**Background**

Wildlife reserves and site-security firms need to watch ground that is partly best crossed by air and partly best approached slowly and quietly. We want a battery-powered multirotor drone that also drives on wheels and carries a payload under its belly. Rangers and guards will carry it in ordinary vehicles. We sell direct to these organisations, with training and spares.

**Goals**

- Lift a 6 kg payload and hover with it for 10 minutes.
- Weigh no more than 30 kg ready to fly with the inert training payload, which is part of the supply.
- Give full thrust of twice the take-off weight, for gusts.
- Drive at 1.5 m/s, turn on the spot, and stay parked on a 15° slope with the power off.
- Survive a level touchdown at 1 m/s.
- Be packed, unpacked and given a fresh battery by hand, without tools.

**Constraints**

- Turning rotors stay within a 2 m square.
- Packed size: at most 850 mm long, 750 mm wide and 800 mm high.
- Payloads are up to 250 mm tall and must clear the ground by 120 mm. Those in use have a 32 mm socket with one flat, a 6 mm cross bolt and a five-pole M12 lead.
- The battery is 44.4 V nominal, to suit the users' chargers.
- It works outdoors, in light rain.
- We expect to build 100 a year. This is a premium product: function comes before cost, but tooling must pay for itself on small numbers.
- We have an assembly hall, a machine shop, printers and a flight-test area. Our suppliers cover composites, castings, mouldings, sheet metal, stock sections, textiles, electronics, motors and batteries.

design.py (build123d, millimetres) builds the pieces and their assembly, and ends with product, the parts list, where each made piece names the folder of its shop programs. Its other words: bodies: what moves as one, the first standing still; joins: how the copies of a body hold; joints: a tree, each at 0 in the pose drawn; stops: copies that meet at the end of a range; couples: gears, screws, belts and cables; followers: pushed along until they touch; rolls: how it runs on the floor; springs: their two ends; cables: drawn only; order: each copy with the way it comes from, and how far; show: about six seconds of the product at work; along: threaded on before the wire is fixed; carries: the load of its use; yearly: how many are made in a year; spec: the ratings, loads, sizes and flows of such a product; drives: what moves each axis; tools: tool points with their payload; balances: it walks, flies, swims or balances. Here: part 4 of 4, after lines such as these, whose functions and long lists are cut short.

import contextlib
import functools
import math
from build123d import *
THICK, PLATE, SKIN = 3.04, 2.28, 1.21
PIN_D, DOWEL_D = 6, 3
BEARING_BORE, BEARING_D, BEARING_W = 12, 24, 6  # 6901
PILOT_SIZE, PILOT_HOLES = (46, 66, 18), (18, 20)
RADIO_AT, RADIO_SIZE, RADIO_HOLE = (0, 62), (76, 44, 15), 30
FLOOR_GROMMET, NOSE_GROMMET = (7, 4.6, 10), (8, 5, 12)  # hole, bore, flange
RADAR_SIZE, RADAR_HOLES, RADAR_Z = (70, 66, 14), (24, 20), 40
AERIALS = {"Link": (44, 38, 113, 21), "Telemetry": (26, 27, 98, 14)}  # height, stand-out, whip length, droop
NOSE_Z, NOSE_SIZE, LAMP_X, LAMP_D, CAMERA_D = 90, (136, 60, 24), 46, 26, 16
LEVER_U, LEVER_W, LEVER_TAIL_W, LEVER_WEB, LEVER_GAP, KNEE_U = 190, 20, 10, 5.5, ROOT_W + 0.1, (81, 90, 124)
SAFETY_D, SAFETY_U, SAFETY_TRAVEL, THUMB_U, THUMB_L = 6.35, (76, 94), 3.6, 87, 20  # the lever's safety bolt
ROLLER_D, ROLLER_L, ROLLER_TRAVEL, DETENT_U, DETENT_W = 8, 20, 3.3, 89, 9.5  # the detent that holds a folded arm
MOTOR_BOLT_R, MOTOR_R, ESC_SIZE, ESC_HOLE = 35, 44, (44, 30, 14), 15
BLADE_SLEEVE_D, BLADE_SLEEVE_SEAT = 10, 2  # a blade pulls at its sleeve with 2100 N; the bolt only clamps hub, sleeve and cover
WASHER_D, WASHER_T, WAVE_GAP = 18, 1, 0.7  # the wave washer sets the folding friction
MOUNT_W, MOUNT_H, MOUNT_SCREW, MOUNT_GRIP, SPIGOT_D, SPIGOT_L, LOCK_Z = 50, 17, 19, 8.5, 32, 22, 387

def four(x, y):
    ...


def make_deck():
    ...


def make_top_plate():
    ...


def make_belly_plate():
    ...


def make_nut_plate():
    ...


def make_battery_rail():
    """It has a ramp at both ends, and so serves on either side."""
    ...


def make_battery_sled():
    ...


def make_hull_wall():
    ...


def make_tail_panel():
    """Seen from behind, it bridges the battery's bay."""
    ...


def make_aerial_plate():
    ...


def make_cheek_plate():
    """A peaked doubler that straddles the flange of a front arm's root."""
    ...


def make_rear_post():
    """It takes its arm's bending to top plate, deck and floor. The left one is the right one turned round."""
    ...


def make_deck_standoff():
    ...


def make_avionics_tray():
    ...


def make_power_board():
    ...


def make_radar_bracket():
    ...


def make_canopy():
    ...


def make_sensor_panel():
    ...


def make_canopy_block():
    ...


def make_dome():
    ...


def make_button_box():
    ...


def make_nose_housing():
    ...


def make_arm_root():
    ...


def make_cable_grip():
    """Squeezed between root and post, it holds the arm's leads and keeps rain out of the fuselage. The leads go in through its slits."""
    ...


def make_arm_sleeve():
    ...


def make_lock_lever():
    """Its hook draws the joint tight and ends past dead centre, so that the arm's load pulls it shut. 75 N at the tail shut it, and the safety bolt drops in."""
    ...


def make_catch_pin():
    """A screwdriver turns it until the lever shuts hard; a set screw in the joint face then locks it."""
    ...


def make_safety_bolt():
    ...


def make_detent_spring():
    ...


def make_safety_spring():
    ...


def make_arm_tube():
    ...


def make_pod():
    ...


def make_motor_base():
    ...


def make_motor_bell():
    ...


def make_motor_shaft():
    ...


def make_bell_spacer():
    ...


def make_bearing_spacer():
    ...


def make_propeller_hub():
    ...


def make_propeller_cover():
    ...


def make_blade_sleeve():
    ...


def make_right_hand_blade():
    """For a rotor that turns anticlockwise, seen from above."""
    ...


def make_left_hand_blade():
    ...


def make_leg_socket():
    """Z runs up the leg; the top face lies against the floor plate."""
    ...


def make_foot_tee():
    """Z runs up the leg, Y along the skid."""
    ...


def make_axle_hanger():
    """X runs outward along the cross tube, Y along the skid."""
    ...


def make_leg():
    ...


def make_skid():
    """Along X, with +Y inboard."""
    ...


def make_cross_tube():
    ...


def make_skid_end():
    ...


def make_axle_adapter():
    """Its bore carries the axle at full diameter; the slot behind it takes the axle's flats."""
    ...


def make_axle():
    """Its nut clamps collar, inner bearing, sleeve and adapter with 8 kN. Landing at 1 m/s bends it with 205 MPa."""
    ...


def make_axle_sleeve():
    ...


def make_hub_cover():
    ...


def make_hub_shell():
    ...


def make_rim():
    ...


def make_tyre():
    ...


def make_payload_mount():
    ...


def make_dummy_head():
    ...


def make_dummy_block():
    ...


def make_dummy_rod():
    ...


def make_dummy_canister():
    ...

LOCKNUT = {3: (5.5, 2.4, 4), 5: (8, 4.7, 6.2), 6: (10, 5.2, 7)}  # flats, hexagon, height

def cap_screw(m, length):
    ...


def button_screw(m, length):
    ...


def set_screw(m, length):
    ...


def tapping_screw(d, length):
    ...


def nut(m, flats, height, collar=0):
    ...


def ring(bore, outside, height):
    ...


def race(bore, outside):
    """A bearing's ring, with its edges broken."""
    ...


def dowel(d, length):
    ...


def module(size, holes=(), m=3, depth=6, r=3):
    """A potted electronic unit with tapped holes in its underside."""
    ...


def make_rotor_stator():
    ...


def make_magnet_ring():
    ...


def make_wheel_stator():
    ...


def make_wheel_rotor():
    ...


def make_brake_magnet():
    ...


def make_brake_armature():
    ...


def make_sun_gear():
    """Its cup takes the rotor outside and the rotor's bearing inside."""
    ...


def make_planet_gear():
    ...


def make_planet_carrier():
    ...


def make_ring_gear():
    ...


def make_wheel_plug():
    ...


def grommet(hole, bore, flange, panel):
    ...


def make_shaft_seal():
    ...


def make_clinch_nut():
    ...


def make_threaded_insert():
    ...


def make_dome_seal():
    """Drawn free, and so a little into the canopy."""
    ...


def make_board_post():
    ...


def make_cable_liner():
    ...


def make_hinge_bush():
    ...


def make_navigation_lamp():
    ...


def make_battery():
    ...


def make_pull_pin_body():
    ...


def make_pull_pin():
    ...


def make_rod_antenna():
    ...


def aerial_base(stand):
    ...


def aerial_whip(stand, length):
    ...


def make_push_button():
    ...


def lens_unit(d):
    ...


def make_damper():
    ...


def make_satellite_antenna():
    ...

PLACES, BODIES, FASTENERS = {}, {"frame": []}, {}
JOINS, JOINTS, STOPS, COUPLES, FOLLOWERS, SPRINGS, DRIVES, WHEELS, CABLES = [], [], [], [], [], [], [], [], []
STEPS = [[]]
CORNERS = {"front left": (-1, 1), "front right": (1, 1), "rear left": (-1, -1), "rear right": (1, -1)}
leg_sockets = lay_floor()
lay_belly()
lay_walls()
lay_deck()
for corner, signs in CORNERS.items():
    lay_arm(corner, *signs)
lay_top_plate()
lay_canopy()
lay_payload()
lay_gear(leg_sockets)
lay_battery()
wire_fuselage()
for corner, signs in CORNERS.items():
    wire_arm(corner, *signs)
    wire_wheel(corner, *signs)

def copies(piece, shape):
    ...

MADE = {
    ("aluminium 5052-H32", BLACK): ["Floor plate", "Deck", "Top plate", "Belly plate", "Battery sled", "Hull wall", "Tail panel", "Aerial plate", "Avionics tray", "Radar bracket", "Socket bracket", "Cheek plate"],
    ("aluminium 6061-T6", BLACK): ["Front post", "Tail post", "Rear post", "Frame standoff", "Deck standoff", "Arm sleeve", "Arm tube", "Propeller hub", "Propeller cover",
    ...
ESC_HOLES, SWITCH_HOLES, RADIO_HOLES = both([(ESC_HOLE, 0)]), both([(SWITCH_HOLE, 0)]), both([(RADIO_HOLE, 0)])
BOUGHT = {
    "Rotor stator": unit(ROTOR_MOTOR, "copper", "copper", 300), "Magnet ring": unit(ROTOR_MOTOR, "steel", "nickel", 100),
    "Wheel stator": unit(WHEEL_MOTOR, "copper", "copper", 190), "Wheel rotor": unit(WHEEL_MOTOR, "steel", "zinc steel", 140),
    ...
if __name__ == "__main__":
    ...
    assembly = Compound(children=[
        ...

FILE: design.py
        *copies("Rod antenna", make_rod_antenna()),  # Rod antenna
        *copies("Antenna nut", nut(6, 10, 3.2)),  # Antenna nut
        *copies("Leg socket", make_leg_socket()),  # Leg socket
        *copies("Battery rail", make_battery_rail()),  # Battery rail
        *copies("Belly plate", make_belly_plate()),  # Belly plate
        *copies("Nut plate", make_nut_plate()),  # Nut plate
        *copies("Payload mount", make_payload_mount()),  # Payload mount
        *copies("Locknut M3", nut(3, *LOCKNUT[3])),  # Locknut M3
        *copies("Hull wall", make_hull_wall()),  # Hull wall
        *copies("Nose grommet", grommet(*NOSE_GROMMET, SKIN)),  # Nose grommet
        *copies("Clinch nut", make_clinch_nut()),  # Clinch nut
        *copies("Nose housing", make_nose_housing()),  # Nose housing
        *copies("Head lamp", lens_unit(LAMP_D - 0.2)),  # Head lamp
        *copies("Camera", lens_unit(CAMERA_D - 0.2)),  # Camera
        *copies("Tail panel", make_tail_panel()),  # Tail panel
        *copies("Button box", make_button_box()),  # Button box
        *copies("Power button", make_push_button()),  # Power button
        *copies("Aerial plate", make_aerial_plate()),  # Aerial plate
        *copies("Deck", make_deck()),  # Deck
        *copies("Rear post", make_rear_post()),  # Rear post
        *copies("Deck standoff", make_deck_standoff()),  # Deck standoff
        *copies("Board post", make_board_post()),  # Board post
        *copies("Power board", make_power_board()),  # Power board
        *copies("Damper", make_damper()),  # Damper
        *copies("Avionics tray", make_avionics_tray()),  # Avionics tray
        *copies("Flight controller", module(PILOT_SIZE, four(*PILOT_HOLES))),  # Flight controller
        *copies("Radar bracket", make_radar_bracket()),  # Radar bracket
        *copies("Radar", module(RADAR_SIZE, four(*RADAR_HOLES))),  # Radar
        *copies("Top plate", make_top_plate()),  # Top plate
        *copies("Radio", module(RADIO_SIZE, RADIO_HOLES)),  # Radio
        *copies("Arm root", make_arm_root()),  # Arm root
        *copies("Cable grip", make_cable_grip()),  # Cable grip
        *copies("Hinge bush", make_hinge_bush()),  # Hinge bush
        *copies("Cheek plate", make_cheek_plate()),  # Cheek plate
        *copies("Pod", make_pod()),  # Pod
        *copies("Rotor controller", module(ESC_SIZE, ESC_HOLES)),  # Rotor controller
        *copies("Navigation lamp", make_navigation_lamp()),  # Navigation lamp
        *copies("Motor base", make_motor_base()),  # Motor base
        *copies("Rotor stator", make_rotor_stator()),  # Rotor stator
        *copies("Bearing inner ring", race(BEARING_BORE, 15.8)),  # Bearing inner ring
        *copies("Bearing outer ring", race(16.2, BEARING_D)),  # Bearing outer ring
        *copies("Bearing spacer", make_bearing_spacer()),  # Bearing spacer
        *copies("Motor bell", make_motor_bell()),  # Motor bell
        *copies("Magnet ring", make_magnet_ring()),  # Magnet ring
        *copies("Motor shaft", make_motor_shaft()),  # Motor shaft
        *copies("Bell spacer", make_bell_spacer()),  # Bell spacer
        *copies("Shaft washer", ring(5.3, 15, 1.2)),  # Shaft washer
        *copies("Arm tube", make_arm_tube()),  # Arm tube
        *copies("Locating pin", dowel(DOWEL_D, 6)),  # Locating pin
        *copies("Arm sleeve", make_arm_sleeve()),  # Arm sleeve
        *copies("Catch pin", make_catch_pin()),  # Catch pin
        *copies("Set screw", set_screw(5, 6)),  # Set screw
        *copies("Detent spring", make_detent_spring()),  # Detent spring
        *copies("Detent roller", dowel(ROLLER_D, ROLLER_L)),  # Detent roller
        *copies("Hinge pin", dowel(PIN_D, 2 * LEVER_W)),  # Hinge pin
        *copies("Lock lever", make_lock_lever()),  # Lock lever
        *copies("Safety spring", make_safety_spring()),  # Safety spring
        *copies("Safety bolt", make_safety_bolt()),  # Safety bolt
        *copies("Thumb pin", dowel(DOWEL_D, THUMB_L)),  # Thumb pin
        *copies("Propeller hub", make_propeller_hub()),  # Propeller hub
        *copies("Blade sleeve", make_blade_sleeve()),  # Blade sleeve
        *copies("Blade washer", ring(BLADE_SLEEVE_D + 0.1, WASHER_D, WASHER_T)),  # Blade washer
        *copies("Wave washer", ring(10.5, 20, 0.5)),  # Wave washer
        *copies("Left hand blade", make_left_hand_blade()),  # Left hand blade
        *copies("Propeller cover", make_propeller_cover()),  # Propeller cover
        *copies("Locknut M5", nut(5, *LOCKNUT[5])),  # Locknut M5
        *copies("Right hand blade", make_right_hand_blade()),  # Right hand blade
        *copies("Canopy", make_canopy()),  # Canopy
        *copies("Sensor panel", make_sensor_panel()),  # Sensor panel
        *copies("Canopy block", make_canopy_block()),  # Canopy block
        *copies("Threaded insert", make_threaded_insert()),  # Threaded insert
        *copies("Dome", make_dome()),  # Dome
        *copies("Satellite antenna", make_satellite_antenna()),  # Satellite antenna
        *copies("Dome seal", make_dome_seal()),  # Dome seal
        *copies("Dummy block", make_dummy_block()),  # Dummy block
        *copies("Dummy rod", make_dummy_rod()),  # Dummy rod
        *copies("Dummy head", make_dummy_head()),  # Dummy head
        *copies("Dummy canister", make_dummy_canister()),  # Dummy canister
        *copies("Locknut M6", nut(6, *LOCKNUT[6])),  # Locknut M6
        *copies("Skid", make_skid()),  # Skid
        *copies("Foot tee", make_foot_tee()),  # Foot tee
        *copies("Cable liner", make_cable_liner()),  # Cable liner
        *copies("Leg", make_leg()),  # Leg
        *copies("Cross tube", make_cross_tube()),  # Cross tube
        *copies("Axle hanger", make_axle_hanger()),  # Axle hanger
        *copies("Wheel plug", make_wheel_plug()),  # Wheel plug
        *copies("Axle", make_axle()),  # Axle
        *copies("Wheel stator", make_wheel_stator()),  # Wheel stator
        *copies("Wheel rotor", make_wheel_rotor()),  # Wheel rotor
        *copies("Brake magnet", make_brake_magnet()),  # Brake magnet
        *copies("Brake armature", make_brake_armature()),  # Brake armature
        *copies("Sun gear", make_sun_gear()),  # Sun gear
        *copies("Planet gear", make_planet_gear()),  # Planet gear
        *copies("Planet carrier", make_planet_carrier()),  # Planet carrier
        *copies("Ring gear", make_ring_gear()),  # Ring gear
        *copies("Hub shell", make_hub_shell()),  # Hub shell
        *copies("Hub cover", make_hub_cover()),  # Hub cover
        *copies("Shaft seal", make_shaft_seal()),  # Shaft seal
        *copies("Rim", make_rim()),  # Rim
        *copies("Tyre", make_tyre()),  # Tyre
        *copies("Rim washer", ring(4.3, 9, 0.8)),  # Rim washer
        *copies("Axle sleeve", make_axle_sleeve()),  # Axle sleeve
        *copies("Axle adapter", make_axle_adapter()),  # Axle adapter
        *copies("Axle nut", nut(12, 18, 6)),  # Axle nut
        *copies("Skid end", make_skid_end()),  # Skid end
        *copies("Battery sled", make_battery_sled()),  # Battery sled
        *copies("Battery", make_battery()),  # Battery
        *copies("Pull pin nut", nut(8, 13, 4)),  # Pull pin nut
        *copies("Pull pin body", make_pull_pin_body()),  # Pull pin body
        *copies("Pull pin", make_pull_pin()),  # Pull pin
        *copies("Telemetry aerial base", aerial_base(AERIALS["Telemetry"][1])),  # Telemetry aerial base
        *copies("Telemetry aerial", aerial_whip(*AERIALS["Telemetry"][1:3])),  # Telemetry aerial
        *copies("Link aerial base", aerial_base(AERIALS["Link"][1])),  # Link aerial base
        *copies("Link aerial", aerial_whip(*AERIALS["Link"][1:3])),  # Link aerial
        *copies("Button screw 3x6", button_screw(3, 6)),  # Button screw 3x6
        *copies("Button screw 3x8", button_screw(3, 8)),  # Button screw 3x8
        *copies("Button screw 3x12", button_screw(3, 12)),  # Button screw 3x12
        *copies("Button screw 4x6", button_screw(4, 6)),  # Button screw 4x6
        *copies("Button screw 4x10", button_screw(4, 10)),  # Button screw 4x10
        *copies("Cap screw 3x8", cap_screw(3, 8)),  # Cap screw 3x8
        *copies("Cap screw 3x10", cap_screw(3, 10)),  # Cap screw 3x10
        *copies("Cap screw 3x12", cap_screw(3, 12)),  # Cap screw 3x12
        *copies("Cap screw 3x20", cap_screw(3, 20)),  # Cap screw 3x20
        *copies("Cap screw 4x8", cap_screw(4, 8)),  # Cap screw 4x8
        *copies("Cap screw 4x10", cap_screw(4, 10)),  # Cap screw 4x10
        *copies("Cap screw 4x14", cap_screw(4, 14)),  # Cap screw 4x14
        *copies("Cap screw 4x16", cap_screw(4, 16)),  # Cap screw 4x16
        *copies("Cap screw 4x20", cap_screw(4, 20)),  # Cap screw 4x20
        *copies("Cap screw 4x25", cap_screw(4, 25)),  # Cap screw 4x25
        *copies("Cap screw 4x40", cap_screw(4, 40)),  # Cap screw 4x40
        *copies("Cap screw 5x10", cap_screw(5, 10)),  # Cap screw 5x10
        *copies("Cap screw 5x30", cap_screw(5, 30)),  # Cap screw 5x30
        *copies("Cap screw 6x20", cap_screw(6, 20)),  # Cap screw 6x20
        *copies("Cap screw 6x60", cap_screw(6, 60)),  # Cap screw 6x60
        *copies("Tapping screw 2.9x9.5", tapping_screw(2.9, 9.5)),  # Tapping screw 2.9x9.5
        *copies("Tapping screw 4.2x19", tapping_screw(4.2, 19)),  # Tapping screw 4.2x19
    ])

SPIN = {f"{name} rotor": side * end for name, (side, end) in CORNERS.items()}
product = {
    "name": "Air and ground multirotor",
    "yearly": 100,
    "pieces": {**{piece: {"folder": piece.lower().replace(" ", "_"), "material": material, "finish": finish} for (material, finish), names in MADE.items() for piece in names}, **BOUGHT},
    "bodies": BODIES, "joins": JOINS, "joints": JOINTS, "stops": STOPS, "couples": COUPLES, "followers": FOLLOWERS, "springs": SPRINGS, "drives": DRIVES, "cables": CABLES, "order": STEPS[0],
    "rolls": {"along": [0, 1, 0], "wheels": WHEELS},
    "balances": True,
    "tools": [{"on": "Payload mount-1", "at": [0, 0, LOCK_Z], "payload_kg": 6}],
    "carries": [{"on": ["Payload mount-1"], "newtons": 60}],
    "show": [{"move": {"roll": 500}, "seconds": 2.5}, {"move": {joint: 1800 * sense for joint, sense in SPIN.items()}, "seconds": 3.5, "steady": True}],
    "spec": {"grams": 30000, "size": [1415, None, 692], "volts": 44.4,
             "loads": [*[{"on": f"Motor base-{k}", "newtons": 150, "way": [0, 0, 1]} for k in (1, 3)],  # a rotor's full thrust
                       {"on": "Rim-1", "newtons": 900, "way": [0, 0, 1]}]},  # a wheel's share of a landing at 1 m/s
}
